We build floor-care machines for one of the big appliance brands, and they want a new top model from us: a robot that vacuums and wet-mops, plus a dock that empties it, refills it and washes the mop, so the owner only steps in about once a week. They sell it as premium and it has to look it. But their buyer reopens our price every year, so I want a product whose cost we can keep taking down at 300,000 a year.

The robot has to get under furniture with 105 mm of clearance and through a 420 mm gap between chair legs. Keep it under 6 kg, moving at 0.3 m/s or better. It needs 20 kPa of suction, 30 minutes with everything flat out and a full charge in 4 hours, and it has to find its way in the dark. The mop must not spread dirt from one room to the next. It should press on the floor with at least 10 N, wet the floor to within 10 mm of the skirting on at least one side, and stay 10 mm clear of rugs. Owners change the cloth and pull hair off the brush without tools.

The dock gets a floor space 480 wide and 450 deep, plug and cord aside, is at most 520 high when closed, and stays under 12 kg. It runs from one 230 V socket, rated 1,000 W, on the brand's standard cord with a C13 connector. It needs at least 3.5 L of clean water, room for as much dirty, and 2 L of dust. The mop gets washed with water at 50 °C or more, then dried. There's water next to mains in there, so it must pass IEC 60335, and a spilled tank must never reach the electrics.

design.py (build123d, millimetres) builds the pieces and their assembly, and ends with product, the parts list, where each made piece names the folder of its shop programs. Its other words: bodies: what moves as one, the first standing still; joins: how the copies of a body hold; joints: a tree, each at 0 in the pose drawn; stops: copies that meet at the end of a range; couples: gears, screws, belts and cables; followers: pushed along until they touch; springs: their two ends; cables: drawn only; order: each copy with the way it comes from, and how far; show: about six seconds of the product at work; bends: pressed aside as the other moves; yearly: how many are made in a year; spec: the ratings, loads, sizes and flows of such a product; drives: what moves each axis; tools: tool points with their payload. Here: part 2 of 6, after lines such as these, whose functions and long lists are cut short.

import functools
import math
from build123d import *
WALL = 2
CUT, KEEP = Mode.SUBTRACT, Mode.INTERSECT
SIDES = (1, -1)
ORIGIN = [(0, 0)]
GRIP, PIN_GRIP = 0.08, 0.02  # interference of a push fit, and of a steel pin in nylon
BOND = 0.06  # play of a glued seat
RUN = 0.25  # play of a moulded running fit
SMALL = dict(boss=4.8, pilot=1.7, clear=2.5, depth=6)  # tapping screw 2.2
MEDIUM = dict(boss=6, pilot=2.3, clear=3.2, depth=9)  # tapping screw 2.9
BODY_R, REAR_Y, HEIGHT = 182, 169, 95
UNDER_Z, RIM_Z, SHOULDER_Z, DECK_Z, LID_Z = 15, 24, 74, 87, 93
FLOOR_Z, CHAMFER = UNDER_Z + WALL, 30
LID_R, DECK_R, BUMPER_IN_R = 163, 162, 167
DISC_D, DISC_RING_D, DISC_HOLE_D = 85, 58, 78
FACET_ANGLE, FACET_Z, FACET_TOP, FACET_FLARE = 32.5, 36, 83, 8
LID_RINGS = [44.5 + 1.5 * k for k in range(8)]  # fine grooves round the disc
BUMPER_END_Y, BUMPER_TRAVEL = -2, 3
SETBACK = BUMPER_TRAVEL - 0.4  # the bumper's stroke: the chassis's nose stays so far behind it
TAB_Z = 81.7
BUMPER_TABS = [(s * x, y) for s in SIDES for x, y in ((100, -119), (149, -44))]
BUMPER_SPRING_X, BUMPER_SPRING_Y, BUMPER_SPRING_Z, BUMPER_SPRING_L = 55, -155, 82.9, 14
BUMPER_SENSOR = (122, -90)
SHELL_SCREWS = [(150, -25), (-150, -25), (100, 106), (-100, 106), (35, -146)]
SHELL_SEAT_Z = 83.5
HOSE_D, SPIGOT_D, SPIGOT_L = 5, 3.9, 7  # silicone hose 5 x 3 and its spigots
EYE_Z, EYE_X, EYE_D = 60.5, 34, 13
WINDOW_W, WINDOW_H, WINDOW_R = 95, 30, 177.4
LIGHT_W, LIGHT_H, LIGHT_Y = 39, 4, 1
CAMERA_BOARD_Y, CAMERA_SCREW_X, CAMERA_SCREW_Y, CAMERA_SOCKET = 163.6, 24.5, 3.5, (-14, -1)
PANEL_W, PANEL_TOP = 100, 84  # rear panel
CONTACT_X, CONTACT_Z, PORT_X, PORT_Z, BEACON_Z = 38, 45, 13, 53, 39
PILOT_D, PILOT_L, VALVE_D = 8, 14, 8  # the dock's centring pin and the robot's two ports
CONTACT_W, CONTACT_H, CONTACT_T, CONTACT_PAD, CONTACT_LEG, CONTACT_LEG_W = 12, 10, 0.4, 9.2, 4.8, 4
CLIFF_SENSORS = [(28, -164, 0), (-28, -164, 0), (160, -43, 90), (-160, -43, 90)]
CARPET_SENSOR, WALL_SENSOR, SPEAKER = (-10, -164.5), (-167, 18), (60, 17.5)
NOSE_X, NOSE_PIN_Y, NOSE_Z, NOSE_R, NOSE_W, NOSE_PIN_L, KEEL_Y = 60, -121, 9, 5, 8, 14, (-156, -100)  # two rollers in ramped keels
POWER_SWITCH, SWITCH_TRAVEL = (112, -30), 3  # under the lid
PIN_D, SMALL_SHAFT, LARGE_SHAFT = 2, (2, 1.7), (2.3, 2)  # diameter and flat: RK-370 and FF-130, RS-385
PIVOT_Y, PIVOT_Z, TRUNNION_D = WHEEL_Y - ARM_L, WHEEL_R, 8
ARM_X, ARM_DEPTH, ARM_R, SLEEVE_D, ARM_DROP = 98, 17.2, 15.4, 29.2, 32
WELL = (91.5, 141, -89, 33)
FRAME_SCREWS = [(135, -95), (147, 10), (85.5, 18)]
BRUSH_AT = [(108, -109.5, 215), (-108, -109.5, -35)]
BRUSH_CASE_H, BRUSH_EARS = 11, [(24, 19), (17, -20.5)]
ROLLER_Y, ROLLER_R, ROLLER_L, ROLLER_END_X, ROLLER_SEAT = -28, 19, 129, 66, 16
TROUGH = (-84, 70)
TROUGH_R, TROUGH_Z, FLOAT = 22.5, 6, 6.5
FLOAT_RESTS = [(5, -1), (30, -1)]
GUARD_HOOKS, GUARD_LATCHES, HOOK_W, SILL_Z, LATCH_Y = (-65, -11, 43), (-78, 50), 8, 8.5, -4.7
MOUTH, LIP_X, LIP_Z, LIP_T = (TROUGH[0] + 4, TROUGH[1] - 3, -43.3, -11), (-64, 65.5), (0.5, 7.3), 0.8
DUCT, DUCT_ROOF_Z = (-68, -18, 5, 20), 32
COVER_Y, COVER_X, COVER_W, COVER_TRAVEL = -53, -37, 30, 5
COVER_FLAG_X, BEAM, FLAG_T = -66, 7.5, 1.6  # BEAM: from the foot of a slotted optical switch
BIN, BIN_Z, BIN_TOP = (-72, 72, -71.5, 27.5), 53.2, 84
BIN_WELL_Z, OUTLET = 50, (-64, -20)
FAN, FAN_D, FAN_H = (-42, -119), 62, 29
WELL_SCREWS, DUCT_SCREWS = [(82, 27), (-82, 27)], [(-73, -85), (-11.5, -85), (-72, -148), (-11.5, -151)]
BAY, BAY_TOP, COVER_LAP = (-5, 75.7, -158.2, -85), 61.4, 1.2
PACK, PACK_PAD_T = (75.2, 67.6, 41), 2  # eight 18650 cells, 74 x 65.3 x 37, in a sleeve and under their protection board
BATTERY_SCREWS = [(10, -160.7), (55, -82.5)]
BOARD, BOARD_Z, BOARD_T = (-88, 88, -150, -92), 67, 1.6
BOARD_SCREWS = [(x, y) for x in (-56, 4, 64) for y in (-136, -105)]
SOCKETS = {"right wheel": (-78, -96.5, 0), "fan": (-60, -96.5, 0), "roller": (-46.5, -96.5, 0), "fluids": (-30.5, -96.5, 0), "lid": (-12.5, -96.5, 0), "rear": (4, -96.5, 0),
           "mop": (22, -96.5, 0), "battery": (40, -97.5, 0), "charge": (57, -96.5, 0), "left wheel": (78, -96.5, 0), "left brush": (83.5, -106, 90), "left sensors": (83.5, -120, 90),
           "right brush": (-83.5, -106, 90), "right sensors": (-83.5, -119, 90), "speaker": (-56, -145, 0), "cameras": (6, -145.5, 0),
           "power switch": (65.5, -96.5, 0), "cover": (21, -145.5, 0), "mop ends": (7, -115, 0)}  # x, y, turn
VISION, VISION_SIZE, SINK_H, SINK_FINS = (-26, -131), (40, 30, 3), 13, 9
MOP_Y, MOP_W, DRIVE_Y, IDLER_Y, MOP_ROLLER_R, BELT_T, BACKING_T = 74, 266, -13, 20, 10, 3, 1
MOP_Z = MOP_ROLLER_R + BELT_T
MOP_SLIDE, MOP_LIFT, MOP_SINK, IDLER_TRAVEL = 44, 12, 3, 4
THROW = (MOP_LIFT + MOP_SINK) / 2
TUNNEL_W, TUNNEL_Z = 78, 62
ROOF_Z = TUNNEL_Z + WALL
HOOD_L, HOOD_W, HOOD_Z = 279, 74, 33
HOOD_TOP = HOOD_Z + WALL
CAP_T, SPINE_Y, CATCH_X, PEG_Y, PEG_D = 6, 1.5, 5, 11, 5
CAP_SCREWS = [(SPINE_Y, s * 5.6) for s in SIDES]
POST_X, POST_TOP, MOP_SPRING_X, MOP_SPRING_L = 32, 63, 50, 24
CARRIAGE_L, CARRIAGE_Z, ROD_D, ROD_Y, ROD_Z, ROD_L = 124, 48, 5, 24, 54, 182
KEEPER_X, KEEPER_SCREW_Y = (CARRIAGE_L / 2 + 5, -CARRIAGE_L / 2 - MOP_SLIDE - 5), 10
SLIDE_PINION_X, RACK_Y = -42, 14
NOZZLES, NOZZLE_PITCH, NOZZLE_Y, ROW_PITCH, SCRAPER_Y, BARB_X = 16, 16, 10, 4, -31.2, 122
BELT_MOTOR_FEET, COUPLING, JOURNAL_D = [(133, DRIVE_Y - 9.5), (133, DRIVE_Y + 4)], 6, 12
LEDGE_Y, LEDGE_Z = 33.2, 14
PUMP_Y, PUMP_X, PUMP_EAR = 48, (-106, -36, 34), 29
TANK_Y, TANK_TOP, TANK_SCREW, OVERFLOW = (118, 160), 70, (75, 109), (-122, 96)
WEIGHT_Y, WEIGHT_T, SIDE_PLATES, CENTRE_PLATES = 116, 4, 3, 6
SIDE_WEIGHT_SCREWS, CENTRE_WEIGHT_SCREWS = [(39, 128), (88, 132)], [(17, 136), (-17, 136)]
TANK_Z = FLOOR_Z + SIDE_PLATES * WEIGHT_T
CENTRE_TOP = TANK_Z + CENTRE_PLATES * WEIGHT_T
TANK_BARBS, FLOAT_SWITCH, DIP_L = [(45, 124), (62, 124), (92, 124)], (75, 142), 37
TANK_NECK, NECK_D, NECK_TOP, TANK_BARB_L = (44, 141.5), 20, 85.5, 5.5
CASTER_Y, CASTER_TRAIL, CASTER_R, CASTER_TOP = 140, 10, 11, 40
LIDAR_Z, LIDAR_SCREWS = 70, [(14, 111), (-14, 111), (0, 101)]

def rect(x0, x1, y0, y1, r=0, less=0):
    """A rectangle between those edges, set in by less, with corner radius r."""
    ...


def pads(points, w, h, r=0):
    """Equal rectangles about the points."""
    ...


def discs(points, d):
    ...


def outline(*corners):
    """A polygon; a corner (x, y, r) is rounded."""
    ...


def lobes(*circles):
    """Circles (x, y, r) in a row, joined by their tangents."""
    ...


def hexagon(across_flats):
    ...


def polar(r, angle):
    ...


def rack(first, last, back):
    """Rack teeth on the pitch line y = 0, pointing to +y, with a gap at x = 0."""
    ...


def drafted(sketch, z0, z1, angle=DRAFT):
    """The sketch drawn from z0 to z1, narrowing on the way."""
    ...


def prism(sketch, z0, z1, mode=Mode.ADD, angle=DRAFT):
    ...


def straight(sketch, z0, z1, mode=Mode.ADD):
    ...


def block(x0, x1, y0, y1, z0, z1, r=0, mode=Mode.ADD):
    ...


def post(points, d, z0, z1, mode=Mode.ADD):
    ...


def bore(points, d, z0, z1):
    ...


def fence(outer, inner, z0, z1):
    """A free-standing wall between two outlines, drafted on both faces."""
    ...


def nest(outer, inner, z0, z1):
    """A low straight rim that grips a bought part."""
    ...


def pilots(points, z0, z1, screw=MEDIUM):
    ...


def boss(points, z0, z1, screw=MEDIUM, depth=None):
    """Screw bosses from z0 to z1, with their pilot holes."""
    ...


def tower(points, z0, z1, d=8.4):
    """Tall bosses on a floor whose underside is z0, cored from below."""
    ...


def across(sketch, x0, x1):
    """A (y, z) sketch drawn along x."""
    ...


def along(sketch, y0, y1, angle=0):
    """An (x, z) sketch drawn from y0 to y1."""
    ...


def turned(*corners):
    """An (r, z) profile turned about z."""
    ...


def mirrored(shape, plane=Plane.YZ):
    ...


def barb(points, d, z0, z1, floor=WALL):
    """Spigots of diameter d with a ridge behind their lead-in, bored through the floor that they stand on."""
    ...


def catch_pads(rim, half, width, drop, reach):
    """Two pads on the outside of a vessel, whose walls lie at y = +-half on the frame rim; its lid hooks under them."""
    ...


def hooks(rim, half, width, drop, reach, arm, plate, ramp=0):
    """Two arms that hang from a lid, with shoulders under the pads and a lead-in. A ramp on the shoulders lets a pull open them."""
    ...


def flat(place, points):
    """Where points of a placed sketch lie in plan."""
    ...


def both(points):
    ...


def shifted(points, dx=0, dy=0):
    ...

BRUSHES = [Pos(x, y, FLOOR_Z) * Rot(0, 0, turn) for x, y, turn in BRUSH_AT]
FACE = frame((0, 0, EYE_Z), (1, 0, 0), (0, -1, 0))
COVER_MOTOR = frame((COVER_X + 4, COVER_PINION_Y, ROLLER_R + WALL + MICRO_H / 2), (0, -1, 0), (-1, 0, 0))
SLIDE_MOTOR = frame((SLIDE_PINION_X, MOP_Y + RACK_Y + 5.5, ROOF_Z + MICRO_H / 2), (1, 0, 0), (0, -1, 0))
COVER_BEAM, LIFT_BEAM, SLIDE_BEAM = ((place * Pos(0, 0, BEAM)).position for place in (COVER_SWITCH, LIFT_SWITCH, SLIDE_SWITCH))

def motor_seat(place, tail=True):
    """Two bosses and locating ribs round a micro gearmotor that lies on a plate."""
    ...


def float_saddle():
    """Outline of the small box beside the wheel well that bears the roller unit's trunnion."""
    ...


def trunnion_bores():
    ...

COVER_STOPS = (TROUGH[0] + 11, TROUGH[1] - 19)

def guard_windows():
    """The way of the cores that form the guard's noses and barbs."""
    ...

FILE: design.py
def make_roller_guard():
    """It hooks into the housing's front skirt and is swung shut; a finger pulls its two ramped latches open. Its edges are bevelled to ride over the dock's seal."""
    sole, front, inside = TROUGH_Z - WALL, ROLLER_Y - TROUGH_R, ROLLER_Y - TROUGH_R + WALL + 0.2
    arm, tip, shoulder_z = LATCH_Y + 0.3, LATCH_Y - 0.6, ROLLER_R + 0.1
    plate = lambda x0, x1, y0, y1: across(outline((y0, sole), (y1 - 2.6, sole), (y1, TROUGH_Z - 0.5), (y1, TROUGH_Z), (y0, TROUGH_Z)), x0, x1)
    with BuildPart() as part:
        add([plate(TROUGH[0], TROUGH[1] - 0.5, front, LATCH_Y + 3.7), plate(DUCT[0] - 5, DUCT[1] + 5, ROLLER_Y, DUCT[3] + 5)])
        straight(pads([(x, COVER_Y + 1.5) for x in COVER_STOPS], 6, 4), sole, TROUGH_Z)
        add(across(outline((MOUTH[2] - 1.8, sole), (MOUTH[3], sole), (MOUTH[3], TROUGH_Z), (MOUTH[2], TROUGH_Z), (MOUTH[2], TROUGH_Z - 0.5)), *MOUTH[:2]), mode=CUT)
        fin_x = ROLLER_END_X - ROLLER_L - 3
        straight(rect(fin_x - 1.5, fin_x + 1.5, MOUTH[2] - 2, MOUTH[3]), sole, TROUGH_Z)
        prism(pads([(fin_x, ROLLER_Y)], 1.8, 12), TROUGH_Z, ROLLER_R - 3)  # keeps the roller on its axle
        straight(rect(*LIP_X, MOUTH[3], MOUTH[3] + 1.4) + pads([(x, MOUTH[3] + 2.2) for x in GUARD_LATCHES], 7.6, 2.4), TROUGH_Z, LIP_Z[1])  # backs the lip, and keeps the hooks in
        prism(pads([(x, inside + 0.9) for x in GUARD_HOOKS], HOOK_W + 3, 1.9), TROUGH_Z, SILL_Z + 2.5)
        prism(pads([(x, arm + 0.9) for x in GUARD_LATCHES], HOOK_W, 1.8), TROUGH_Z, shoulder_z + 4)
        add(guard_windows(), mode=CUT)
        straight(pads([(x, inside - 0.7) for x in GUARD_HOOKS], HOOK_W, 2.4), SILL_Z + 0.1, SILL_Z + 2.5)
        for x in GUARD_LATCHES:
            add(across(outline((arm + 0.5, shoulder_z - 0.2), (LATCH_Y, shoulder_z), (tip, shoulder_z + 0.4), (tip, shoulder_z + 0.9), (arm + 0.5, shoulder_z + 4)), x - HOOK_W / 2 + 1.3, x + HOOK_W / 2 - 1.3))
    return part.part


def make_guard_lip():
    """The rubber strip behind the roller, which seals to the floor and folds over what it meets."""
    with BuildPart() as part:
        straight(rect(*LIP_X, *LIP_Z), 0, LIP_T)
    return part.part


def make_carpet_cover():
    """Drawn upright on z = 0: x across the robot, y up, the rack toward +z. Its flag leaves the beam just before each end of the stroke."""
    axis, flag = COVER_MOTOR.position.Z, (COVER_BEAM.Z + 0.3, COVER_BEAM.Z + COVER_TRAVEL - 0.3)
    with BuildPart() as part:
        blade = rect(TROUGH[0] + 4, TROUGH[1] - 10, TROUGH_Z, ROLLER_R) + rect(COVER_X - COVER_W / 2, COVER_X + COVER_W / 2, TROUGH_Z + 1, 39)
        blade += rect(COVER_FLAG_X - 3, COVER_FLAG_X + 3, ROLLER_R - 1, flag[1])
        straight(blade - pads([(x, TROUGH_Z) for x in COVER_STOPS], 7, 2 * COVER_TRAVEL), -WALL, 0)
        add(Pos(0, axis, 1.5) * across(rack(-2, 3, 2), COVER_X - 3, COVER_X + 3))
        prism(rect(COVER_FLAG_X - FLAG_T / 2, COVER_FLAG_X + FLAG_T / 2, *flag), 0, 10)
    return part.part


def boot_fold(more):
    fold, half, depth = DUCT_ROOF_Z + 10.5, 5.5, 2.4
    return Part() + [drafted(rect(*DUCT, 3, -more - depth), fold, fold + s * half, math.degrees(math.atan(depth / half))) for s in SIDES]


def make_duct_boot():
    """A one-fold bellows; its top flange is the gasket of the bin's inlet."""
    seat = BIN_WELL_Z + WALL
    with BuildPart() as part:
        straight(rect(*DUCT, 3, -6), seat, seat + 1.5)
        for more, mode in ((2.6, Mode.ADD), (1.15, CUT)):
            straight(rect(*DUCT, 3, -more), DUCT_ROOF_Z, seat + 1.5, mode)
            add(boot_fold(more), mode=mode)
    return part.part

# ======== Robot body ========
def plan(less=0):
    return discs(ORIGIN, 2 * (BODY_R - less)) & rect(-200, 200, -200, REAR_Y - less)


@functools.cache
def chassis_envelope():
    return drafted(plan(0.5), RIM_Z, UNDER_Z, CHAMFER) + drafted(plan(3.2), RIM_Z, DECK_Z)


def tunnel(more=0):
    return drafted(rect(-200, 200, MOP_Y - TUNNEL_W / 2 - more, MOP_Y + TUNNEL_W / 2 + more), UNDER_Z, TUNNEL_Z + more)


def cliff_pads(w, h):
    return Sketch() + [Pos(x, y) * Rot(0, 0, turn) * pads(ORIGIN, w, h) for x, y, turn in CLIFF_SENSORS]


def battery_outline(more=0):
    """The cover laps under the bay's front and rear walls, which take the nose roller's load."""
    ears = [lobes((x, y, 3.4 + more), (x, (BAY[2] + BAY[3]) / 2, 3.4 + more)) for x, y in BATTERY_SCREWS]
    laps = rect(BAY[0] + 6, BAY[1] - 9, BAY[2] + WALL - COVER_LAP, BAY[3] - WALL + COVER_LAP, 1, -more)
    return rect(*BAY, 4, WALL - more) + laps + ears


def nose_bore(side):
    return across(discs([(NOSE_PIN_Y, NOSE_Z)], PIN_D - PIN_GRIP), side * (NOSE_X - NOSE_PIN_L / 2 - 0.5), side * (NOSE_X + NOSE_PIN_L / 2 + 0.5))


def keel(side):
    """Two cheeks round a nose roller. Their ramp lifts the nose over a threshold before the side brushes reach it."""
    low, inner, outer = NOSE_Z - 3.4, NOSE_W / 2 + 0.2, NOSE_PIN_L / 2
    ramp = outline((KEEL_Y[0], UNDER_Z), (NOSE_PIN_Y - 2, low), (NOSE_PIN_Y + 2, low), (KEEL_Y[1], UNDER_Z))
    for s in SIDES:
        cheek = rect(side * NOSE_X + s * inner, side * NOSE_X + s * outer, KEEL_Y[0] - 1, KEEL_Y[1] + 1)
        add(across(ramp, -2 * NOSE_X, 2 * NOSE_X) & drafted(cheek, UNDER_Z, low - 1))
    add(nose_bore(side), mode=CUT)


def make_nose_roller():
    with BuildPart() as part:
        add(turned((0, -NOSE_W / 2), (NOSE_R - 0.3, -NOSE_W / 2, 1), (NOSE_R, 0), (NOSE_R - 0.3, NOSE_W / 2, 1), (0, NOSE_W / 2)))
        bore(ORIGIN, PIN_D + 0.15, -NOSE_W / 2, NOSE_W / 2)
    return part.part


def dish(less, floor):
    """The chassis's chamfered foot, set back at the nose."""
    return drafted(plan(less), RIM_Z, floor, CHAMFER) & drafted(discs([(0, SETBACK)], 2 * (BODY_R - less)), RIM_Z, floor, CHAMFER)


BRUSH_SCREWS = [p for place in BRUSHES for p in flat(place, BRUSH_EARS)]
PUMP_SCREWS = [(x + s * PUMP_EAR, PUMP_Y) for x in PUMP_X for s in SIDES]
KEEPER_SCREWS = [(x, MOP_Y + s * KEEPER_SCREW_Y) for x in KEEPER_X for s in SIDES]
CASTER = [(0, CASTER_Y)]


def make_chassis():
    """A dish with the wheel wells, the battery bay, the mop tunnel and the caster's cup. Its inside is."""
    with BuildPart() as wheel_well:
        fence(rect(WELL[0] - 0.2, WELL[1] + 0.2, WELL[2] - 0.2, WELL[3] + 1, 4), rect(*WELL, 4, 2.2), FLOOR_Z, PIVOT_Z)
        prism(float_saddle(), FLOOR_Z, PIVOT_Z)
        add(trunnion_bores(), mode=CUT)
    with BuildPart() as part:
        add(dish(0.5, UNDER_Z))
        add(dish(3, FLOOR_Z), mode=CUT)
        keel(-1)
        add(tunnel(WALL) & chassis_envelope())
        add(drafted(discs(CASTER, 51), FLOOR_Z, TANK_Z) & chassis_envelope())
        add([wheel_well.part, wheel_well.part.mirror(Plane.YZ)])
        prism(rect(*BAY, 4), FLOOR_Z, BAY_TOP)
        straight(rect(BAY[0] + 4, BAY[1] - 7, BAY[2] - COVER_LAP, BAY[3] + COVER_LAP, 2), FLOOR_Z, FLOOR_Z + WALL)
        post(BATTERY_SCREWS, 10, FLOOR_Z, FLOOR_Z + 1.6)
        post(BATTERY_SCREWS, MEDIUM["boss"], FLOOR_Z, FLOOR_Z + 9)
        prism(discs([FAN], FAN_D + 4.2) - discs([FAN], FAN_D + 0.6) - rect(FAN[0] - 19, FAN[0] + 19, FAN[1], 0), FLOOR_Z, 27)
        straight(pads(shifted(FLOAT_RESTS, 0, 5), 10, 2.5), FLOOR_Z, ROLLER_R)
        prism(pads(both([(PANEL_W / 2 - 2, REAR_Y - 6.4)]), 2.4, 3.6), FLOOR_Z + 1, 50)  # back the rear panel
        nest(cliff_pads(17, 11), cliff_pads(14 + BOND, 8 + BOND), FLOOR_Z, FLOOR_Z + 3)
        nest(discs([CARPET_SENSOR], 15), discs([CARPET_SENSOR], 12 + BOND), FLOOR_Z, FLOOR_Z + 3)
        nest(pads([WALL_SENSOR], 11, 16), pads([WALL_SENSOR], 8 + BOND, 13 + BOND), FLOOR_Z, FLOOR_Z + 3)
        nest(discs([SPEAKER], 27), discs([SPEAKER], 24 + BOND), FLOOR_Z, FLOOR_Z + 3)
        add(tunnel(), mode=CUT)
        prism(rect(*BAY, 4, WALL), UNDER_Z, BAY_TOP - WALL, CUT)
        straight(battery_outline(0.1), UNDER_Z, FLOOR_Z, CUT)
        post(CASTER, 46, UNDER_Z, 27, CUT)
        post(CASTER, 11.5, TANK_Z, CASTER_TOP)
        post(CASTER, 7.2 + RUN, 27, CASTER_TOP, CUT)
        # bosses
        prism(pads(shifted(WELL_SCREWS, 0, 5), 4.6, 5), FLOOR_Z, BIN_WELL_Z - 1)  # webs to the tunnel
        tower(both(FRAME_SCREWS), UNDER_Z, PIVOT_Z, 7.6)
        tower(WELL_SCREWS + DUCT_SCREWS, UNDER_Z, BIN_WELL_Z)
        tower(SHELL_SCREWS[:2], UNDER_Z, SHELL_SEAT_Z, 9)
        tower(SHELL_SCREWS[2:4], TUNNEL_Z, SHELL_SEAT_Z, 7.6)
        tower(SHELL_SCREWS[4:], BAY_TOP - WALL, SHELL_SEAT_Z, 7.6)
        boss(BRUSH_SCREWS, FLOOR_Z, FLOOR_Z + BRUSH_CASE_H - WALL, SMALL, 9)
        boss([p for p in BOARD_SCREWS if p[0] > BAY[0]], BAY_TOP, BOARD_Z, SMALL, 6.2)
        boss(PUMP_SCREWS + both([TANK_SCREW]) + LIDAR_SCREWS, ROOF_Z, TANK_TOP, SMALL)
        pilots(BATTERY_SCREWS, FLOOR_Z, FLOOR_Z + 9)
        boss(both(SIDE_WEIGHT_SCREWS), FLOOR_Z, TANK_Z - 0.2, SMALL, 10)
        boss(CENTRE_WEIGHT_SCREWS, TANK_Z, CENTRE_TOP - 0.2, SMALL, 10)
        barb([OVERFLOW], SPIGOT_D, ROOF_Z, ROOF_Z + SPIGOT_L)
        motor_seat(SLIDE_MOTOR, tail=False)
        prism(pads([(x, MOP_Y + s * ROD_Y) for x in KEEPER_X for s in SIDES], 2.4, 5), TUNNEL_Z, ROD_Z + ROD_D / 2)  # press the rods down
        ends = [(SLIDE_BEAM.X + 1.5, MOP_Y + SLIDE_BEAM.Y), (SLIDE_BEAM.X - MOP_SLIDE - 1.5, MOP_Y + SLIDE_BEAM.Y)]
        prism(pads(ends, 6, FLAG_T), TUNNEL_Z, SLIDE_BEAM.Z - 2.5)  # flags that break the beam 1.5 before each end of the mop's slide
        # openings
        wheel = rect(WELL[0] + 2.4, ARM_X + 21, PIVOT_Y - 2, WELL[3] - 2.5) + rect(ARM_X + 19, WELL[1] - 2.6, -51.5, WELL[3] - 2.5)
        roller = rect(-84.8, 84.8, -76, -50) + rect(-86.5, 86.5, -61, 1.5) + rect(DUCT[0] - 6.5, DUCT[1] + 6.5, 0, 32.8)
        roller += pads([(x, -2.5) for x in GUARD_LATCHES], HOOK_W + 2, 14.2)
        straight(wheel + wheel.mirror(Plane.YZ) + roller + cliff_pads(11, 5), UNDER_Z, FLOOR_Z, CUT)
        straight(pads([(FAN[0] + k * 7, FAN[1] + 39.5) for k in range(-2, 3)], 4.5, 3), UNDER_Z, FLOOR_Z, CUT)  # exhaust
        bore([p[:2] for p in BRUSH_AT], 11.2, UNDER_Z, FLOOR_Z)
        bore([CARPET_SENSOR], 10, UNDER_Z, FLOOR_Z)
        bore([SPEAKER] + shifted([polar(7.5, 60 * k) for k in range(6)], *SPEAKER), 5, UNDER_Z, FLOOR_Z)
        lift = rect(-POST_X - MOP_SLIDE - 9, POST_X + 9, MOP_Y - 13, MOP_Y + 13) + pads([(SLIDE_PINION_X, MOP_Y + RACK_Y + 1)], 22, 8.4)
        straight(lift + rect(75, 163, MOP_Y - 36, MOP_Y, 4) + rect(75, 130, MOP_Y - 10, MOP_Y + 24, 4), TUNNEL_Z, ROOF_Z, CUT)
        bore(KEEPER_SCREWS, MEDIUM["clear"], TUNNEL_Z, ROOF_Z)
        straight(pads([SOCKETS["battery"][:2]], 19, 8, 2), BAY_TOP - WALL, BAY_TOP, CUT)  # for the battery's plug
    return part.part


def make_battery_cover():
    with BuildPart() as part:
        straight(battery_outline(-0.1), UNDER_Z, FLOOR_Z)
        keel(1)
        bore(BATTERY_SCREWS, MEDIUM["clear"], UNDER_Z, FLOOR_Z)
    return part.part


def make_battery_pad():
    with BuildPart() as part:
        straight(pads(ORIGIN, 40, 20, 2), 0, PACK_PAD_T)
    return part.part


def shoulder(bottom):
    return turned((0, bottom), (BODY_R, bottom), (BODY_R - 0.5, SHOULDER_Z), (BODY_R - 5, 89.3, 9), (LID_R, LID_Z - 0.3), (0, LID_Z - 0.3))


def shoulder_room(bottom, inner_r, inner_z):
    return turned((0, bottom), (BODY_R - 2.5, bottom), (BODY_R - 3, SHOULDER_Z - 0.4), (BODY_R - 7, 87.3, 7), (inner_r, 89.2), (inner_r - 0.1, inner_z), (0, inner_z))


@functools.cache
def shell_skin():
    front = rect(-200, 200, -200, BUMPER_END_Y + BUMPER_TRAVEL + 1.2) - discs(ORIGIN, 2 * DECK_R - 1.4)
    with BuildPart() as part:
        add(shoulder(RIM_Z))
        prism(rect(-200, 200, -200, REAR_Y), RIM_Z, HEIGHT, KEEP)
        prism(front, HEIGHT, RIM_Z, CUT)
        post(ORIGIN, 2 * LID_R + 1.6, HEIGHT, DECK_Z + WALL, CUT)
    return part.part


def spring_windows():
    return drafted(pads(both([(BUMPER_SPRING_X, BUMPER_SPRING_Y + BUMPER_SPRING_L - 1.6)]), 2.6, 3.4), BUMPER_SPRING_Z + 1.1, DECK_Z + WALL, 0)


POGO = (0, 34.2)


def make_top_shell():
    top, back = DECK_Z + WALL, BUMPER_SPRING_Y + BUMPER_SPRING_L
    with BuildPart() as part:
        add(shell_skin())
        add(shoulder_room(RIM_Z, LID_R + 3, DECK_Z) & drafted(rect(-200, 200, -200, REAR_Y - 2.2), RIM_Z, HEIGHT), mode=CUT)
        for notch, z in ((rect(-190, -100, MOP_Y - TUNNEL_W / 2, MOP_Y + TUNNEL_W / 2), HOOD_TOP + MOP_LIFT + 7),
                         (rect(-190, -170, WALL_SENSOR[1] - 7, WALL_SENSOR[1] + 7), 44),
                         (rect(-PANEL_W / 2 - 0.6, PANEL_W / 2 + 0.6, REAR_Y - 4, 190), PANEL_TOP)):
            prism(notch, RIM_Z, z, CUT)
        post(SHELL_SCREWS, 13, DECK_Z, SHELL_SEAT_Z)
        post(SHELL_SCREWS, 9.4, top, SHELL_SEAT_Z + WALL, CUT)
        bore(SHELL_SCREWS, MEDIUM["clear"], SHELL_SEAT_Z, top)
        post(BUMPER_TABS, 6.6, DECK_Z, TAB_Z + WALL + 0.2)
        boss(BUMPER_TABS, DECK_Z, TAB_Z - 0.2, SMALL, 6.4)
        prism(pads(both([(BUMPER_SPRING_X, back + 1)]), 7, 2), DECK_Z, BUMPER_SPRING_Z - 2.6)
        straight(pads(both([(BUMPER_SPRING_X, back - 1)]), 2.4, 4), BUMPER_SPRING_Z - 1.2, BUMPER_SPRING_Z + 1.1)
        add(spring_windows(), mode=CUT)
        nest(pads(both([BUMPER_SENSOR]), 15, 9), pads(both([BUMPER_SENSOR]), 12 + BOND, 6 + BOND), DECK_Z, DECK_Z - 2)
        straight(rect(*BIN, 6, -2.6) + pads([POGO], 12 + BOND, 4 + BOND), DECK_Z, top, CUT)
        straight(pads([POWER_SWITCH], 12 + BOND, 6 + BOND) + discs([TANK_NECK], NECK_D + 4), DECK_Z, top, CUT)
        straight(pads([POGO], 16.4, 4.4) + pads([POWER_SWITCH], 19.4, 6.4), top - 1, top, CUT)  # seats of their flanges
    return part.part


def make_lid():
    under, hole = LID_Z - WALL, DISC_HOLE_D / 2
    grooves = [corner for r in LID_RINGS[::-1] for corner in ((r + 0.4, LID_Z), (r, LID_Z - 0.2), (r - 0.4, LID_Z))]
    with BuildPart() as part:
        add(turned((hole, under), (LID_R - 2, under), (LID_R - 1.9, DECK_Z + WALL), (LID_R, DECK_Z + WALL), (LID_R - 0.1, LID_Z, 1.6), *grooves, (hole, LID_Z)))
        nest(discs(SHELL_SCREWS[:4], 8.8), discs(SHELL_SCREWS[:4], 6 + BOND), under, under - 3)
    return part.part


def make_disc():
    """z = 0 is the top of the lid; the bead snaps under it."""
    r, skirt, top = DISC_D / 2, DISC_HOLE_D / 2 - 0.05, HEIGHT - LID_Z
    with BuildPart() as part:
        add(turned((0, 0), (skirt - 1.2, 0), (skirt - 1.2, -3.2), (skirt - 0.1, -3.2), (skirt + 0.4, -2.4), (skirt + 0.4, -2.05), (skirt, -2.05), (skirt, 0),
                   (r, 0), (r, top - 0.7), (r - 0.7, top), (DISC_RING_D / 2 + 0.5, top), (DISC_RING_D / 2, top - 0.4), (DISC_RING_D / 2 - 0.5, top), (0, top)))
        with PolarLocations(r + 0.2, 90):
            add(drafted(Rot(0, 0, 45) * pads(ORIGIN, 0.9, 0.9), 0, top, 0), mode=CUT)  # knurled rim
        bore([polar(35, a + k * 20) for a in (0, 180) for k in (-1, 0, 1)], 1.2, top, top - 0.6)
    return part.part


def bezel_outline(more=0):
    left, right, low, high = -67.5 - more, 52 + more, -19.3 - more, 16.4 + more
    return outline((left, high, 6 + more), (left, -11.5 - 0.6 * more, 9 + more), (-51 - 0.2 * more, low, 25 + more), (right, low, 12.5 + more), (right, high, 12.5 + more))


def bezel_opening():
    return FACE * drafted(bezel_outline(0.1), 150, 220, 0)


@functools.cache
def bumper_skin():
    bottom, half = RIM_Z + 0.5, BODY_R * math.sin(math.radians(FACET_ANGLE))
    facet = turned((0, bottom), (BODY_R - 0.6, bottom), (BODY_R - 1.2, FACET_TOP), (BODY_R - 5.5, DECK_Z), (0, DECK_Z))
    field = along(outline((-half, FACET_Z, 10), (half, FACET_Z, 10), (half + 1, HEIGHT), (-half - 1, HEIGHT)), -190, -100)
    dip = along(outline((-half - 0.8, FACET_TOP), (half + 0.8, FACET_TOP), (half + FACET_FLARE, HEIGHT), (-half - FACET_FLARE, HEIGHT)), -190, -100)
    with BuildPart() as part:
        add(shoulder(bottom))
        add([field - facet, dip - facet], mode=CUT)
        add(field & facet)
        prism(rect(-200, 200, -200, BUMPER_END_Y), bottom, HEIGHT, KEEP)
        post(ORIGIN, 2 * BUMPER_IN_R + 0.2, HEIGHT, TAB_Z, CUT)
    return part.part


def make_bumper():
    half, tab_top = BODY_R * math.sin(math.radians(FACET_ANGLE)) + FACET_FLARE, TAB_Z + WALL
    ring = discs(ORIGIN, 2 * BUMPER_IN_R + 2)
    with BuildPart() as part:
        add(bumper_skin())
        add(shoulder_room(RIM_Z, BUMPER_IN_R + WALL, TAB_Z) - drafted(rect(-half, half, -190, -100), HEIGHT, DECK_Z - WALL), mode=CUT)
        add(bezel_opening(), mode=CUT)
        for x, y in BUMPER_TABS:
            straight(lobes((x, y - 1.5, 8), (1.2 * x, 1.2 * y, 10)) & ring, TAB_Z, tab_top)
            straight(lobes((x, y, 2.65), (x, y - BUMPER_TRAVEL + 0.4, 2.65)), TAB_Z, tab_top, CUT)
        for s in SIDES:  # spring seats and the flags of the two sensors
            x = s * BUMPER_SPRING_X
            prism(rect(x - 3.5, x + 3.5, -170, BUMPER_SPRING_Y) & ring, TAB_Z, DECK_Z - 1.4)
            straight(pads([(x, BUMPER_SPRING_Y + 1)], 2.4, 4), TAB_Z, BUMPER_SPRING_Z + 1.1)
            flag = rect(s * BUMPER_SENSOR[0] - 0.9, s * BUMPER_SENSOR[0] + 0.9, -130, BUMPER_SENSOR[1] - 1.3) & ring
            straight(flag, TAB_Z, tab_top)
            prism(flag, TAB_Z, DECK_Z - 9)
    return part.part


# ---- Camera front: x across, y up from the lenses, z toward the viewer from the robot's centre ----
def drum(outer, inner):
    return along(discs(ORIGIN, 2 * outer) - discs(ORIGIN, 2 * inner), -30, 30)


def make_bezel():
    face_r, window = BODY_R - 0.7, pads(ORIGIN, WINDOW_W, WINDOW_H, 11).wire()
    lip = [bezel_outline(-1).wire() @ (k / 90) for k in range(90)]
    throat = [window.closest_points(Vertex(p))[0] for p in lip]
    ring = lambda points, z: Wire([Edge.make_spline([(p.X, p.Y, z(p.X)) for p in (2 * points)[k:k + 16]], parameters=list(range(16))) for k in range(0, 90, 15)])
    on = lambda r: lambda x: math.sqrt(r * r - x * x)
    with BuildPart() as part:
        add(drum(face_r, WINDOW_R) & drafted(bezel_outline(), 163, 185))
        add(drum(WINDOW_R + 1.5, WINDOW_R) & drafted(bezel_outline(2.5) & rect(-80, 80, -30, 12), 160, 185, 0))
        add(Solid.make_loft([ring(lip, lambda x: 190), ring(lip, on(face_r + 0.1)), ring(throat, on(WINDOW_R + 0.6)), ring(throat, lambda x: 160)], ruled=True), mode=CUT)
    return part.part


EYES, CAMERA_SCREWS = both([(EYE_X, 0)]), [(s * CAMERA_SCREW_X, s * CAMERA_SCREW_Y) for s in SIDES]


def make_camera_window():
    field = lambda sketch: drafted(sketch, 160, 185, 0)
    with BuildPart() as part:
        add(drum(WINDOW_R - 0.05, WINDOW_R - WALL) & field(pads(ORIGIN, WINDOW_W + 7, WINDOW_H + 7, 12)))
        add(drum(WINDOW_R + 0.6, WINDOW_R - 1) & field(pads(ORIGIN, 90, 20, 9.9) - pads([(0, LIGHT_Y)], LIGHT_W + 6, 9, 2.5)))
        boss(CAMERA_SCREWS, WINDOW_R - 2.6, CAMERA_BOARD_Y, SMALL, 10)
        bore(EYES, EYE_D, 165, 185)
        straight(pads([(0, LIGHT_Y)], LIGHT_W, LIGHT_H, 1.5), 165, 185, CUT)
    return part.part


def make_light_bar():
    with BuildPart() as part:
        straight(pads(ORIGIN, LIGHT_W - BOND, LIGHT_H - BOND, 1.5), 0, -2.8)
        prism(pads(ORIGIN, LIGHT_W - BOND, LIGHT_H - BOND, 1.5), -2.8, -11, angle=4)  # light guide
    return part.part


def board(sketch, holes, thickness=BOARD_T, d=2.7):
    with BuildPart() as part:
        straight(sketch, 0, thickness)
        if holes:
            bore(holes, d, 0, thickness)
    return part.part

def make_camera_board():
    return board(pads(ORIGIN, 84, 14, 2), CAMERA_SCREWS)


def make_touch_board():
    return board(discs(ORIGIN, DISC_HOLE_D - 3.5), [], 1)


def make_main_board():
    x0, x1, y0, y1 = BOARD
    edge = outline((x0, y1, 2), (x0, y0 + 16), (x0 + 16, y0), (x1 - 16, y0), (x1, y0 + 16), (x1, y1, 2))
    return board(edge - lobes((*SHELL_SCREWS[4], 4.6), (SHELL_SCREWS[4][0], y0 - 5, 4.6)), BOARD_SCREWS)


def sink_section():
    """An extrusion with upright fins; x runs across them."""
    w = VISION_SIZE[0] + 4
    return rect(-w / 2, w / 2, 0, 3) + pads([((w - 1.6) * (k / (SINK_FINS - 1) - 0.5), SINK_H / 2) for k in range(SINK_FINS)], 1.6, SINK_H)


def make_heat_sink():
    with BuildPart() as part:
        straight(sink_section(), 0, VISION_SIZE[1])
    return part.part


# ---- Rear panel and charge contacts: y is up and z points out ----
def contact_slots(points, z):
    """Slots for the legs of contacts that lie on the face z, eased on both faces for the bends."""
    slots = [(x + s * (CONTACT_W - CONTACT_T) / 2, y) for x, y in points for s in SIDES]
    straight(pads(slots, CONTACT_T + 0.2, CONTACT_LEG_W + 0.2), z, z - WALL, CUT)
    for face, inward in ((z, -0.4), (z - WALL, 0.4)):
        prism(pads(slots, CONTACT_T + 1, CONTACT_LEG_W + 1), face, face + inward, CUT, 45)


def make_rear_panel():
    face, plate = -0.4, rect(-PANEL_W / 2, PANEL_W / 2, RIM_Z, PANEL_TOP - 0.1)
    hollow = rect(-PANEL_W / 2 + 3, PANEL_W / 2 - 3, 0, PANEL_TOP - 2.5)
    with BuildPart() as part:
        straight(plate, face, face - WALL)
        straight(rect(-PANEL_W / 2, PANEL_W / 2, RIM_Z + 2, PANEL_TOP - 0.1) - hollow, face - WALL, -2.9)
        straight(rect(-PANEL_W / 2 - 3.5, PANEL_W / 2 + 3.5, RIM_Z + 2, PANEL_TOP - 0.1) - hollow, -2.9, -4.5)
        straight(pads([(0, PANEL_TOP - 7)], PANEL_W - 10, 7, 3), face, face - WALL, CUT)  # lidar slot
        bore(both([(PORT_X, PORT_Z)]), VALVE_D, face, face - WALL)
        prism(pads([(0, PORT_Z)], PILOT_D + 1.6, PILOT_D + 3, PILOT_D / 2 + 0.7), face, face - 0.6, CUT, 40)
        straight(pads([(0, PORT_Z)], PILOT_D + 0.5, PILOT_D + 1.9, PILOT_D / 2 + 0.15), face, face - WALL, CUT)  # for the dock's centring pin
        bore([(0, BEACON_Z)], 6 + BOND, face, face - WALL)
        contact_slots(both([(CONTACT_X, CONTACT_Z)]), face)
    return part.part


def contact(leg):
    """A pad with two legs; leg is the outline of one, from the pad's underside round to its face."""
    section = outline(*leg, *[(-x, *rest) for x, *rest in leg[::-1]])
    with BuildPart() as part:
        add(along(section, -CONTACT_LEG_W / 2, CONTACT_LEG_W / 2))
        straight(pads(ORIGIN, CONTACT_PAD, CONTACT_H, 1), 0, CONTACT_T)
    return part.part


def contact_blank():
    half, t = CONTACT_W / 2, CONTACT_T
    return contact([(half - t, 0, t), (half - t, -CONTACT_LEG), (half, -CONTACT_LEG), (half, t, 2 * t)])


def make_contact():
    """As set: the legs are folded in behind the wall."""
    half, t = CONTACT_W / 2, CONTACT_T
    tip = half - 2 * t - (CONTACT_LEG - WALL + t - 0.75 * math.pi * t)
    return contact([(half - t, 0, t), (half - t, -WALL, t), (tip, -WALL), (tip, -WALL - t), (half, -WALL - t, 2 * t), (half, t, 2 * t)])


# ======== Bin and air path ========
def well_skin():
    return drafted(rect(*BIN, 8, -4.6), BIN_WELL_Z, DECK_Z - 0.2)


def make_bin_well():
    floor = BIN_WELL_Z + WALL
    with BuildPart() as part:
        add(well_skin())
        seat = rect(DUCT_SCREWS[0][0] - 3.6, BAY[0] - 1.5, DUCT_SCREWS[3][1] - 4, BIN[2], 4)
        straight(seat + lobes((*WELL_SCREWS[0], 4), (*WELL_SCREWS[1], 4)), BIN_WELL_Z, floor)
        prism(rect(*BIN, 6, -2.5), DECK_Z, floor, CUT)
        block(OUTLET[0] - 2, OUTLET[1] + 2, BIN[2] - 6, BIN[2], DECK_Z, floor + 7.5, mode=CUT)
        rib = across(outline((-0.25, floor), (3, floor), (3, 82), (2, 82), (-0.05, 72)), -2, 2) & drafted(rect(-1, 1, -3, 5), floor, DECK_Z)
        backs = [Pos(x, BIN[3]) for x in (*OUTLET, 50)] + [Pos(s * BIN[1], y) * Rot(0, 0, -s * 90) for s in SIDES for y in (-55, -5)]
        add([place * rib for place in backs])  # centre the bin, and press it onto its gasket
        straight(discs(both([(BIN[1] - 10, y) for y in (BIN[2] + 10, -8)]), 5), floor, BIN_Z)  # the bin stands on these
        straight(rect(*DUCT, 3, GRIP / 2 - 2.6) + discs([FAN], 30), BIN_WELL_Z, floor, CUT)
        bore(WELL_SCREWS + DUCT_SCREWS, MEDIUM["clear"], BIN_WELL_Z, floor)
    return part.part


def duct_hood(less=0):
    x0, x1, rear, floor = OUTLET[0] - 3.6 + less, OUTLET[1] + 3.6 - less, BIN[2] - 4.6 + 2 * less, BIN_WELL_Z + WALL
    return drafted(rect(x0, x1, FAN[1] - 22 + less, rear), floor, BOARD_Z - 5 - less) + drafted(rect(x0, x1, BIN[2] - 18 + less, rear), floor, BIN_TOP - less)


def make_fan_duct():
    floor = BIN_WELL_Z + WALL
    with BuildPart() as part:
        add(duct_hood())
        straight(rect(DUCT_SCREWS[0][0] - 3.6, BAY[0] - 1.5, DUCT_SCREWS[3][1] - 4, BIN[2] - 6, 4), floor, floor + WALL)
        add(duct_hood(WALL), mode=CUT)
        straight(rect(OUTLET[0] - 1.6, OUTLET[1] + 1.6, BIN[2] - 6, BIN[2] - 2.5), BIN_TOP - WALL, BIN_TOP)
        boss([p for p in BOARD_SCREWS if p[0] < BAY[0]], BOARD_Z - 5, BOARD_Z, SMALL)
        bore(DUCT_SCREWS, MEDIUM["clear"], floor, floor + WALL)
    return part.part


FILTER_Y, FILTER_T, FILTER_TOP = BIN[2] + 9, 8, BIN_TOP - 3.2
INLET_TOP, FLAP_X, FLAP_W, FLAP_T = BIN_TOP - 10, (-54, -28), 40, 0.8
BIN_CATCH = (Pos(0, (BIN[2] + BIN[3]) / 2) * Rot(0, 0, 90), BIN[1], 12, 10, 0.7)


def bin_inlet():
    return drafted(rect(*DUCT, 3, -0.3), BIN_Z, INLET_TOP)


def make_bin():
    floor = BIN_Z + 1.8
    with BuildPart() as part:
        prism(rect(*BIN, 6), BIN_TOP, BIN_Z)
        prism(rect(*BIN, 6, 1.8), BIN_TOP, floor, CUT)
        prism(rect(*DUCT, 3, -2) + rect(BIN[0] + 1, DUCT[0] + 5, DUCT[2] - 2, DUCT[3] + 2), floor, INLET_TOP)  # the inlet stands above the dust
        add(bin_inlet(), mode=CUT)
        block(*FLAP_X, DUCT[2] - 3, DUCT[2] + 1, INLET_TOP, floor + 2, mode=CUT)  # the dock empties the bin through this notch
        catch_pads(Pos(0, 0, BIN_TOP) * BIN_CATCH[0], *BIN_CATCH[1:])
        prism(pads([(s * (BIN[1] - 3.3), y) for s in SIDES for y in (FILTER_Y - 1, FILTER_Y + FILTER_T + 1)], 4.4, 2), floor, BIN_TOP - 3.5)
        block(*OUTLET, BIN[2] - 1, BIN[2] + 3, BIN_TOP, floor + 4, mode=CUT)
    return part.part


def make_bin_lid():
    with BuildPart() as part:
        straight(rect(*BIN, 6), 0, WALL)
        nest(rect(*BIN, 6, 1.9), rect(*BIN, 6, 3.2), 0, -3)
        straight(pads([(0, FILTER_Y + FILTER_T / 2)], 2 * BIN[1] - 4.4, 1.6), 0, FILTER_TOP - BIN_TOP)  # closes the way over the filter
        straight(pads(both([(58, -35)]), 2, 36, 0.9), WALL, WALL + 2.8)  # finger grips
        hooks(*BIN_CATCH, 1.5, WALL)
    return part.part


def make_bin_flap():
    """Bonded at one end inside the inlet: the robot's fan draws it shut, the dock's blower open."""
    with BuildPart() as part:
        straight(rect(-FLAP_W, 0, 1, INLET_TOP - BIN_Z, 2), 0, FLAP_T)
    return part.part


def gasket(outer, inner, thickness):
    with BuildPart() as part:
        nest(outer, inner, 0, thickness)
    return part.part


def make_bin_gasket():
    return gasket(pads(ORIGIN, OUTLET[1] - OUTLET[0] + 10, 29, 3), pads(ORIGIN, OUTLET[1] - OUTLET[0], 20, 2), 3.5)


def make_fan_gasket():
    return gasket(discs(ORIGIN, 46), discs(ORIGIN, 30), 3)


def make_exhaust_foam():
    with BuildPart() as part:
        straight(pads(ORIGIN, 34, 24, 2), 0, 4)
    return part.part


# ======== Counterweights, onboard tanks and caster ========
def make_side_weight():
    with BuildPart() as part:
        straight(rect(27, 126, WEIGHT_Y, TANK_Y[1]) & discs(ORIGIN, 2 * BODY_R - 15), 0, WEIGHT_T)
        fillet(part.edges().filter_by(Axis.Z), 2)
        bore(SIDE_WEIGHT_SCREWS, 5.4, 0, WEIGHT_T)
    return part.part


def make_centre_weight():
    with BuildPart() as part:
        straight(rect(-27, 27, WEIGHT_Y, 153, 2), 0, WEIGHT_T)
        bore(CASTER, 12, 0, WEIGHT_T)
        bore(CENTRE_WEIGHT_SCREWS, 5.4, 0, WEIGHT_T)
    return part.part


def tank_outline(less=0):
    return rect(28, 125, *TANK_Y, less=less) & discs(ORIGIN, 2 * (BODY_R - 5 - less))


def make_dirty_tank():
    with BuildPart() as part:
        prism(tank_outline(), TANK_TOP, TANK_Z)
        prism(tank_outline(1.6), TANK_TOP, TANK_Z + 1.6, CUT)
        block(53, 54.6, TANK_Y[0] + 8, TANK_Y[1] - 14, TANK_Z + 1, 52)  # baffle
        post(SIDE_WEIGHT_SCREWS, 10.6, TANK_Z + 1, TANK_Z + 4.2)
        post(SIDE_WEIGHT_SCREWS, 7.4, TANK_Z, TANK_Z + 2.6, CUT)  # the weights' washers locate its foot
    return part.part


def make_clean_tank():
    return mirrored(make_dirty_tank())


def tank_lid():
    with BuildPart() as part:
        straight(tank_outline() + lobes((*TANK_SCREW, 4), (TANK_SCREW[0], TANK_Y[0] + 4, 6)), 0, WALL)
        nest(tank_outline(1.7), tank_outline(2.9), 0, -1.5)
        straight(discs(TANK_BARBS[1:], 4.4), 0, -2.9)  # take the dip tube and the duckbill valve
        barb(TANK_BARBS, SPIGOT_D, WALL, WALL + TANK_BARB_L)
        bore(TANK_BARBS[1:], 2.3, 0, -2.9)
        bore([TANK_SCREW], SMALL["clear"], 0, WALL)
        bore([FLOAT_SWITCH], 14 + BOND, 0, WALL)
    return part.part


def make_dirty_tank_lid():
    """A neck rises to the deck: with the robot's lid off, the tank is rinsed and brushed through it."""
    top = NECK_TOP - TANK_TOP
    with BuildPart() as part:
        add(tank_lid())
        post([TANK_NECK], NECK_D, WALL, top)
        post([TANK_NECK], NECK_D - 3.4, top, 0, CUT)
    return part.part


def make_clean_tank_lid():
    return mirrored(tank_lid())


def make_dip_tube():
    return gasket(discs(ORIGIN, 6), discs(ORIGIN, 4.2), DIP_L)


def caster_bore():
    return across(discs([(CASTER_TRAIL, CASTER_R)], 3 - PIN_GRIP), -10.5, 50)


def make_caster_fork():
    with BuildPart() as part:
        straight(discs(ORIGIN, 43), 23.5, 25.5)
        nest(discs(ORIGIN, 13), discs(ORIGIN, 9.5), 25.5, 27)
        post(ORIGIN, 7.2, 25.5, CASTER_TOP + 0.2)
        pilots(ORIGIN, CASTER_TOP + 0.2, 23.5)
        for s in SIDES:
            cheek = outline((-8, 24), (CASTER_TRAIL - 4, 6, 3), (CASTER_TRAIL + 5, 6, 3), (CASTER_TRAIL + 7, 24))
            add(across(cheek, -11, 11) & drafted(rect(s * 7.15, s * 10.2, -10, 20), 23.5, 5))
        add(caster_bore(), mode=CUT)
    return part.part


def make_caster_wheel():
    with BuildPart() as part:
        add(turned((0, -7), (CASTER_R - 0.6, -7, 1.5), (CASTER_R, 0), (CASTER_R - 0.6, 7, 1.5), (0, 7)))
        for s in SIDES:
            prism(discs(ORIGIN, 16.6) - discs(ORIGIN, 6.6), s * 7, s, CUT, 2)
        bore(ORIGIN, 3.15, -7, 7)
    return part.part


# ======== Mop: y = 0 is the middle of the hood ========
# The belt rises at the front, is wrung out there into the scraper's trough, and is wetted with clean water on its top run.
CAP_X = HOOD_L / 2 - CAP_T
TUBE_D, TUBE_WALL, TUBE_L = 18, 1, MOP_W - 2
IDLER_AXLE_D, IDLER_AXLE_L, IDLER_SPRING_L = 4, 2 * CAP_X + 9.4, 22
DOG_DEPTH, TAKE_UP = 3.6, 1


def band(inner_r, outer_r):
    loop = lambda r: lobes((DRIVE_Y, MOP_Z, r), (IDLER_Y, MOP_Z, r))
    with BuildPart() as part:
        add(across(loop(outer_r) - loop(inner_r), -MOP_W / 2, MOP_W / 2))
    return part.part


def make_mop_belt():
    """The endless rubber backing that the rollers drive."""
    return band(MOP_ROLLER_R, MOP_ROLLER_R + BACKING_T)


def make_mop_cloth():
    return band(MOP_ROLLER_R + BACKING_T, MOP_Z)


def make_mop_tube():
    with BuildPart() as part:
        nest(discs(ORIGIN, TUBE_D), discs(ORIGIN, TUBE_D - 2 * TUBE_WALL), 0, TUBE_L)
        add(across(discs([(0, TUBE_L - DOG_DEPTH)], PIN_D), -TUBE_D, TUBE_D), mode=CUT)  # for the drive pin
    return part.part


def make_mop_tube_skin():
    return gasket(discs(ORIGIN, 2 * MOP_ROLLER_R), discs(ORIGIN, TUBE_D - 0.5), TUBE_L)


def tube_plug():
    straight(discs(ORIGIN, TUBE_D), 0, 1.3)
    straight(discs(ORIGIN, TUBE_D - 2 * TUBE_WALL + GRIP), 0, -4)
    prism(discs(ORIGIN, TUBE_D - 2 * TUBE_WALL - 0.1), -4, -6, angle=8)
    prism(discs(ORIGIN, 12.6) - discs(ORIGIN, 7.4), -6, -0.6, CUT, 2)


def make_drive_plug():
    with BuildPart() as part:
        tube_plug()
        post(ORIGIN, JOURNAL_D, 1.3, 7.3)
        post(ORIGIN, 4.2, -6, -0.6, CUT)
        straight(pads(ORIGIN, TUBE_D, PIN_D + 0.1), -6, 1.2 - DOG_DEPTH, CUT)  # straddles the drive pin
        straight(hexagon(COUPLING + 0.15), 7.3, 1.3, CUT)
        add(turned((0, 7.3), (4.3, 7.3), (3, 6), (0, 6)), mode=CUT)
    return part.part


def make_idler_plug():
    with BuildPart() as part:
        tube_plug()
        post(ORIGIN, IDLER_AXLE_D + RUN, -6, 1.3, CUT)
    return part.part


def shaft(d, length, end=0.4):
    with BuildPart() as part:
        straight(discs(ORIGIN, d), 0, length)
        chamfer(part.edges().filter_by(GeomType.CIRCLE), end)
    return part.part


def make_idler_axle():
    return shaft(IDLER_AXLE_D, IDLER_AXLE_L)


def make_guide_rod():
    return shaft(ROD_D, ROD_L)


def frame_pilots(side):
    holes = discs([(y, z + MOP_Z) for y, z in CAP_SCREWS], SMALL["pilot"])
    return across(holes, side * (CAP_X - 6), side * (CAP_X + 30))


def make_mop_frame():
    """The pressure plate between the rollers, with a spine."""
    top = 2 * MOP_Z - BELT_T - 0.5
    with BuildPart() as part:
        straight(rect(-CAP_X, CAP_X, DRIVE_Y + 7, IDLER_Y - 12), BELT_T, BELT_T + WALL)
        prism(pads([(0, SPINE_Y)], 2 * CAP_X, 2.6) + pads(both([(CAP_X - 3.6, SPINE_Y)]), 7.2, 5), BELT_T + WALL, top)
        add([frame_pilots(s) for s in SIDES], mode=CUT)
    return part.part


def cap_bearings():
    """In an end cap: the driven roller's journal, the channel for the idler's axle and spring, and the frame's screws."""
    floor = CAP_T - WALL
    channel = lambda more: lobes((IDLER_Y + TAKE_UP, 0, 2.1 + more), (IDLER_Y - 8, 0, 2.1 + more)) + rect(IDLER_Y - 2 - IDLER_SPRING_L - more, IDLER_Y - 7, -2.1 - more, 2.1 + more)
    prism(channel(1.4) + discs([(DRIVE_Y, 0)], JOURNAL_D + 3.6) + discs(CAP_SCREWS, 7.6) + pads([(SPINE_Y - 4, 0)], 8, 11), floor, 0)
    prism(channel(0), 0, floor, CUT)
    straight(lobes((IDLER_Y + TAKE_UP, 0, 2.05), (IDLER_Y - IDLER_TRAVEL + 0.1, 0, 2.05)), floor, floor + 1.1, CUT)
    post([(DRIVE_Y, 0)], JOURNAL_D + RUN, 0, CAP_T, CUT)
    post(CAP_SCREWS, 4.8, CAP_T, WALL, CUT)
    bore(CAP_SCREWS, SMALL["clear"], 0, WALL)


def make_left_mop_cap():
    """x is along the robot, y up from the rollers' axes, z outward. The belt is changed over it without tools; its peg sits in the hood's end wall."""
    r = MOP_ROLLER_R - 0.4
    with BuildPart() as part:
        prism(lobes((DRIVE_Y, 0, r - 1.6), (SPINE_Y, 0, r), (IDLER_Y, 0, 6)), CAP_T - WALL, CAP_T)
        cap_bearings()
        add(Pos(PEG_Y, 0) * turned((0, CAP_T), (PEG_D / 2, CAP_T), (PEG_D / 2 - 0.03, CAP_T + 2.8), (PEG_D / 2 - 1.2, CAP_T + 5), (0, CAP_T + 5)))
    return part.part


def make_right_mop_cap():
    """Its cheeks bear under the hood and its tongues on the hood's ledges. With the mop run out its two catches are pinched, and the cassette is drawn out sideways."""
    top, ledge, catch = HOOD_Z - MOP_Z - 0.1, LEDGE_Z - MOP_Z + 0.1, CATCH_X + 0.7
    shape = lambda less: (outline((less - 32, less - 11.5, 11 - less), (32 - less, less - 11.5, 11 - less), (32 - less, top - less), (less - 32, top - less))
                          - rect(-catch - 1.6 - less, catch + 1.6 + less, 10 - less, 30))
    with BuildPart() as part:
        prism(shape(0), 0, CAP_T)
        for s in SIDES:
            prism(rect(s * 29.4, s * 31.9, 4, top) + rect(s * 31, s * 34.9, ledge, ledge + WALL), 0, CAP_T)
        prism(shape(1.5), 0, CAP_T - WALL, CUT)
        cap_bearings()
        for s in SIDES:
            straight(rect(s * (catch - 1.4), s * catch, 9, top + 7), 0, 3)
    return mirrored(part.part, Plane.XZ)


POSTS, MOP_SPRINGS = both([(POST_X, 0)]), both([(MOP_SPRING_X, 0)])
BAR_L, NOZZLE_BAR_W, BAR_Z, BAR_PEGS = MOP_W - 4, 22, 27, both([(126, 0)])
SKIRT_Z, SCRAPER_Z, SCRAPER_LIP = 12, 6, (DRIVE_Y - 12.6, MOP_Z + 2.3)
HOOD_BARBS = [(BARB_X, NOZZLE_Y + 2 * ROW_PITCH), (BARB_X, SCRAPER_Y)]


def hood_skin():
    return drafted(pads(ORIGIN, HOOD_L + 0.4, HOOD_W + 0.4), SKIRT_Z, HOOD_TOP)


LEDGES = [(-CAP_X - 2, t) for t in SIDES]


def ledge_windows():
    """The way of the cores that form the ledges."""
    return drafted(pads([(x, t * (LEDGE_Y + 1)) for x, t in LEDGES], 10, 2.6), HOOD_TOP, SKIRT_Z)


def end_wall():
    """The plan of the wall that carries the cassette's inner end."""
    return rect(HOOD_L / 2 + 0.2, HOOD_L / 2 + 2.7, DRIVE_Y + 13, PEG_Y + 12)


def peg_bore():
    return across(discs([(PEG_Y, MOP_Z)], PEG_D + RUN), HOOD_L / 2 - 0.3, HOOD_L / 2 + 4)


def make_mop_hood():
    with BuildPart() as part:
        add(hood_skin())
        prism(pads(ORIGIN, HOOD_L + 9, HOOD_W - 3.6), SKIRT_Z, HOOD_Z, CUT)
        straight(end_wall() + Pos(-2, 0) * end_wall(), HOOD_Z, HOOD_TOP)
        prism(end_wall(), HOOD_Z, MOP_Z - 5)
        add(peg_bore(), mode=CUT)
        block(CAP_X + 0.1, CAP_X + 2.1, DRIVE_Y, IDLER_Y, HOOD_Z, 2 * MOP_Z - BELT_T + 0.2)  # keeps the belt on its rollers
        block(-BAR_L / 2, BAR_L / 2, DRIVE_Y - 10.3, DRIVE_Y - 8.1, HOOD_Z, MOP_Z + 9.2)  # wrings the cloth against the driven roller
        straight(discs(shifted(BAR_PEGS, 0, NOZZLE_Y), 2.4), HOOD_Z, HOOD_Z - 2)
        post(HOOD_BARBS[1:], 5.4, HOOD_Z, SCRAPER_Z + 2.3)  # the pick-up: the gap of 0.8 under its foot strains the water
        prism(pads([(BARB_X, SCRAPER_Y - 3)], 4.6, 4), HOOD_Z, SKIRT_Z)  # its web to the wall
        post(HOOD_BARBS[1:], 2.9, SCRAPER_Z + 2.3, HOOD_Z, CUT)
        tower(POSTS, HOOD_Z, POST_TOP, 8.2)
        straight(discs(MOP_SPRINGS, 6.4) - discs(MOP_SPRINGS, 3.6), HOOD_TOP, HOOD_TOP + 2.5)
        barb(HOOD_BARBS, SPIGOT_D, HOOD_TOP, HOOD_TOP + SPIGOT_L)
        boss(BELT_MOTOR_FEET, HOOD_TOP, HOOD_TOP + 6, SMALL)
        # This flag meets the beam at half stroke: from there the crank is timed to either dead centre, or to the floor.
        prism(pads([(LIFT_BEAM.X, LIFT_BEAM.Y)], 6, FLAG_T + 0.2), HOOD_TOP, LIFT_BEAM.Z - THROW + MOP_SINK)
        seat, throat = CATCH_X + 0.75, CATCH_X + 0.1
        keyhole = [(0.15 - CAP_X, seat), (-3.15 - CAP_X, seat), (-3.15 - CAP_X, throat), (-3.6 - CAP_X, throat), (-7 - CAP_X, throat + 1)]
        straight(outline(*keyhole, *[(x, -y) for x, y in keyhole[::-1]]), HOOD_Z, HOOD_TOP, CUT)
        add(ledge_windows(), mode=CUT)
        for x, t in LEDGES:
            ledge = outline((x - 4, SKIRT_Z), (x + 4, SKIRT_Z), (x + 4, LEDGE_Z), (x - 1.5, LEDGE_Z), (x - 4, SKIRT_Z + 1))
            add(along(ledge, t * LEDGE_Y, t * (LEDGE_Y + 2.8)))
    return part.part


def make_nozzle_bar():
    """Welded under the hood. Its channel forks four times, so that each nozzle has a way of the same length and gets the same share."""
    width, depth, under, row = 1.4, 1.2, HOOD_Z - 3, 2 * ROW_PITCH
    channels, forks, reach = rect(-width / 2, BARB_X + 1, row - width / 2, row + width / 2), [0], NOZZLES * NOZZLE_PITCH / 4
    while len(forks) < NOZZLES:
        row -= ROW_PITCH
        channels += pads([(x, row + ROW_PITCH / 2) for x in forks], width, ROW_PITCH) + pads([(x, row) for x in forks], 2 * reach + width, width)
        forks, reach = [x + s * reach for x in forks for s in SIDES], reach / 2
    with BuildPart() as part:
        prism(pads(ORIGIN, BAR_L, NOZZLE_BAR_W), HOOD_Z, under)
        post([(x, row) for x in forks], 3.6, under, BAR_Z)
        straight(channels, HOOD_Z - depth, HOOD_Z, CUT)
        post([(x, row) for x in forks], 1.2, BAR_Z, HOOD_Z - depth, CUT)
        bore(BAR_PEGS, 2.5, under, HOOD_Z)
    return part.part


def scraper_section(less=0):
    """Across the robot: a trough under the hood's front skirt, whose rear wall leans to the cloth as a lip."""
    front, (lip_y, lip_z) = -HOOD_W / 2 - 0.2, SCRAPER_LIP
    if less:
        return outline((front + WALL, lip_z), (front + WALL, SKIRT_Z), (front + WALL + 0.1, SCRAPER_Z + less), (lip_y - 2.9, SCRAPER_Z + less), (lip_y - 2.1, MOP_Z + 0.5), (lip_y - 0.7, lip_z))
    return outline((front, SKIRT_Z), (front + 0.1, SCRAPER_Z + 2.5), (front + 2, SCRAPER_Z), (lip_y - 1.4, SCRAPER_Z), (lip_y - 0.7, MOP_Z), (lip_y, lip_z),
                   (front + WALL + 0.2, lip_z), (front + WALL + 0.1, SKIRT_Z))


def make_scraper():
    """It catches what the hood's rib wrings out, and lies open to a cloth once the cassette is out."""
    ends = lambda less, z0, z1: drafted(pads(ORIGIN, BAR_L - 2 * less, 2 * HOOD_W), z0, z1)
    with BuildPart() as part:
        add(across(scraper_section(), -BAR_L, BAR_L) & (ends(0, SKIRT_Z, HOOD_Z) + ends(0, SKIRT_Z, 0)))
        add(across(scraper_section(1.5), -BAR_L, BAR_L) & ends(1.5, SCRAPER_LIP[1], 0), mode=CUT)
    return part.part


def rod_bores(side):
    return Plane.YZ.location * drafted(discs([(s * ROD_Y, ROD_Z) for s in SIDES], ROD_D + 0.45), side * CARRIAGE_L / 2, side * (CARRIAGE_L / 2 - 12.3), 0.52)
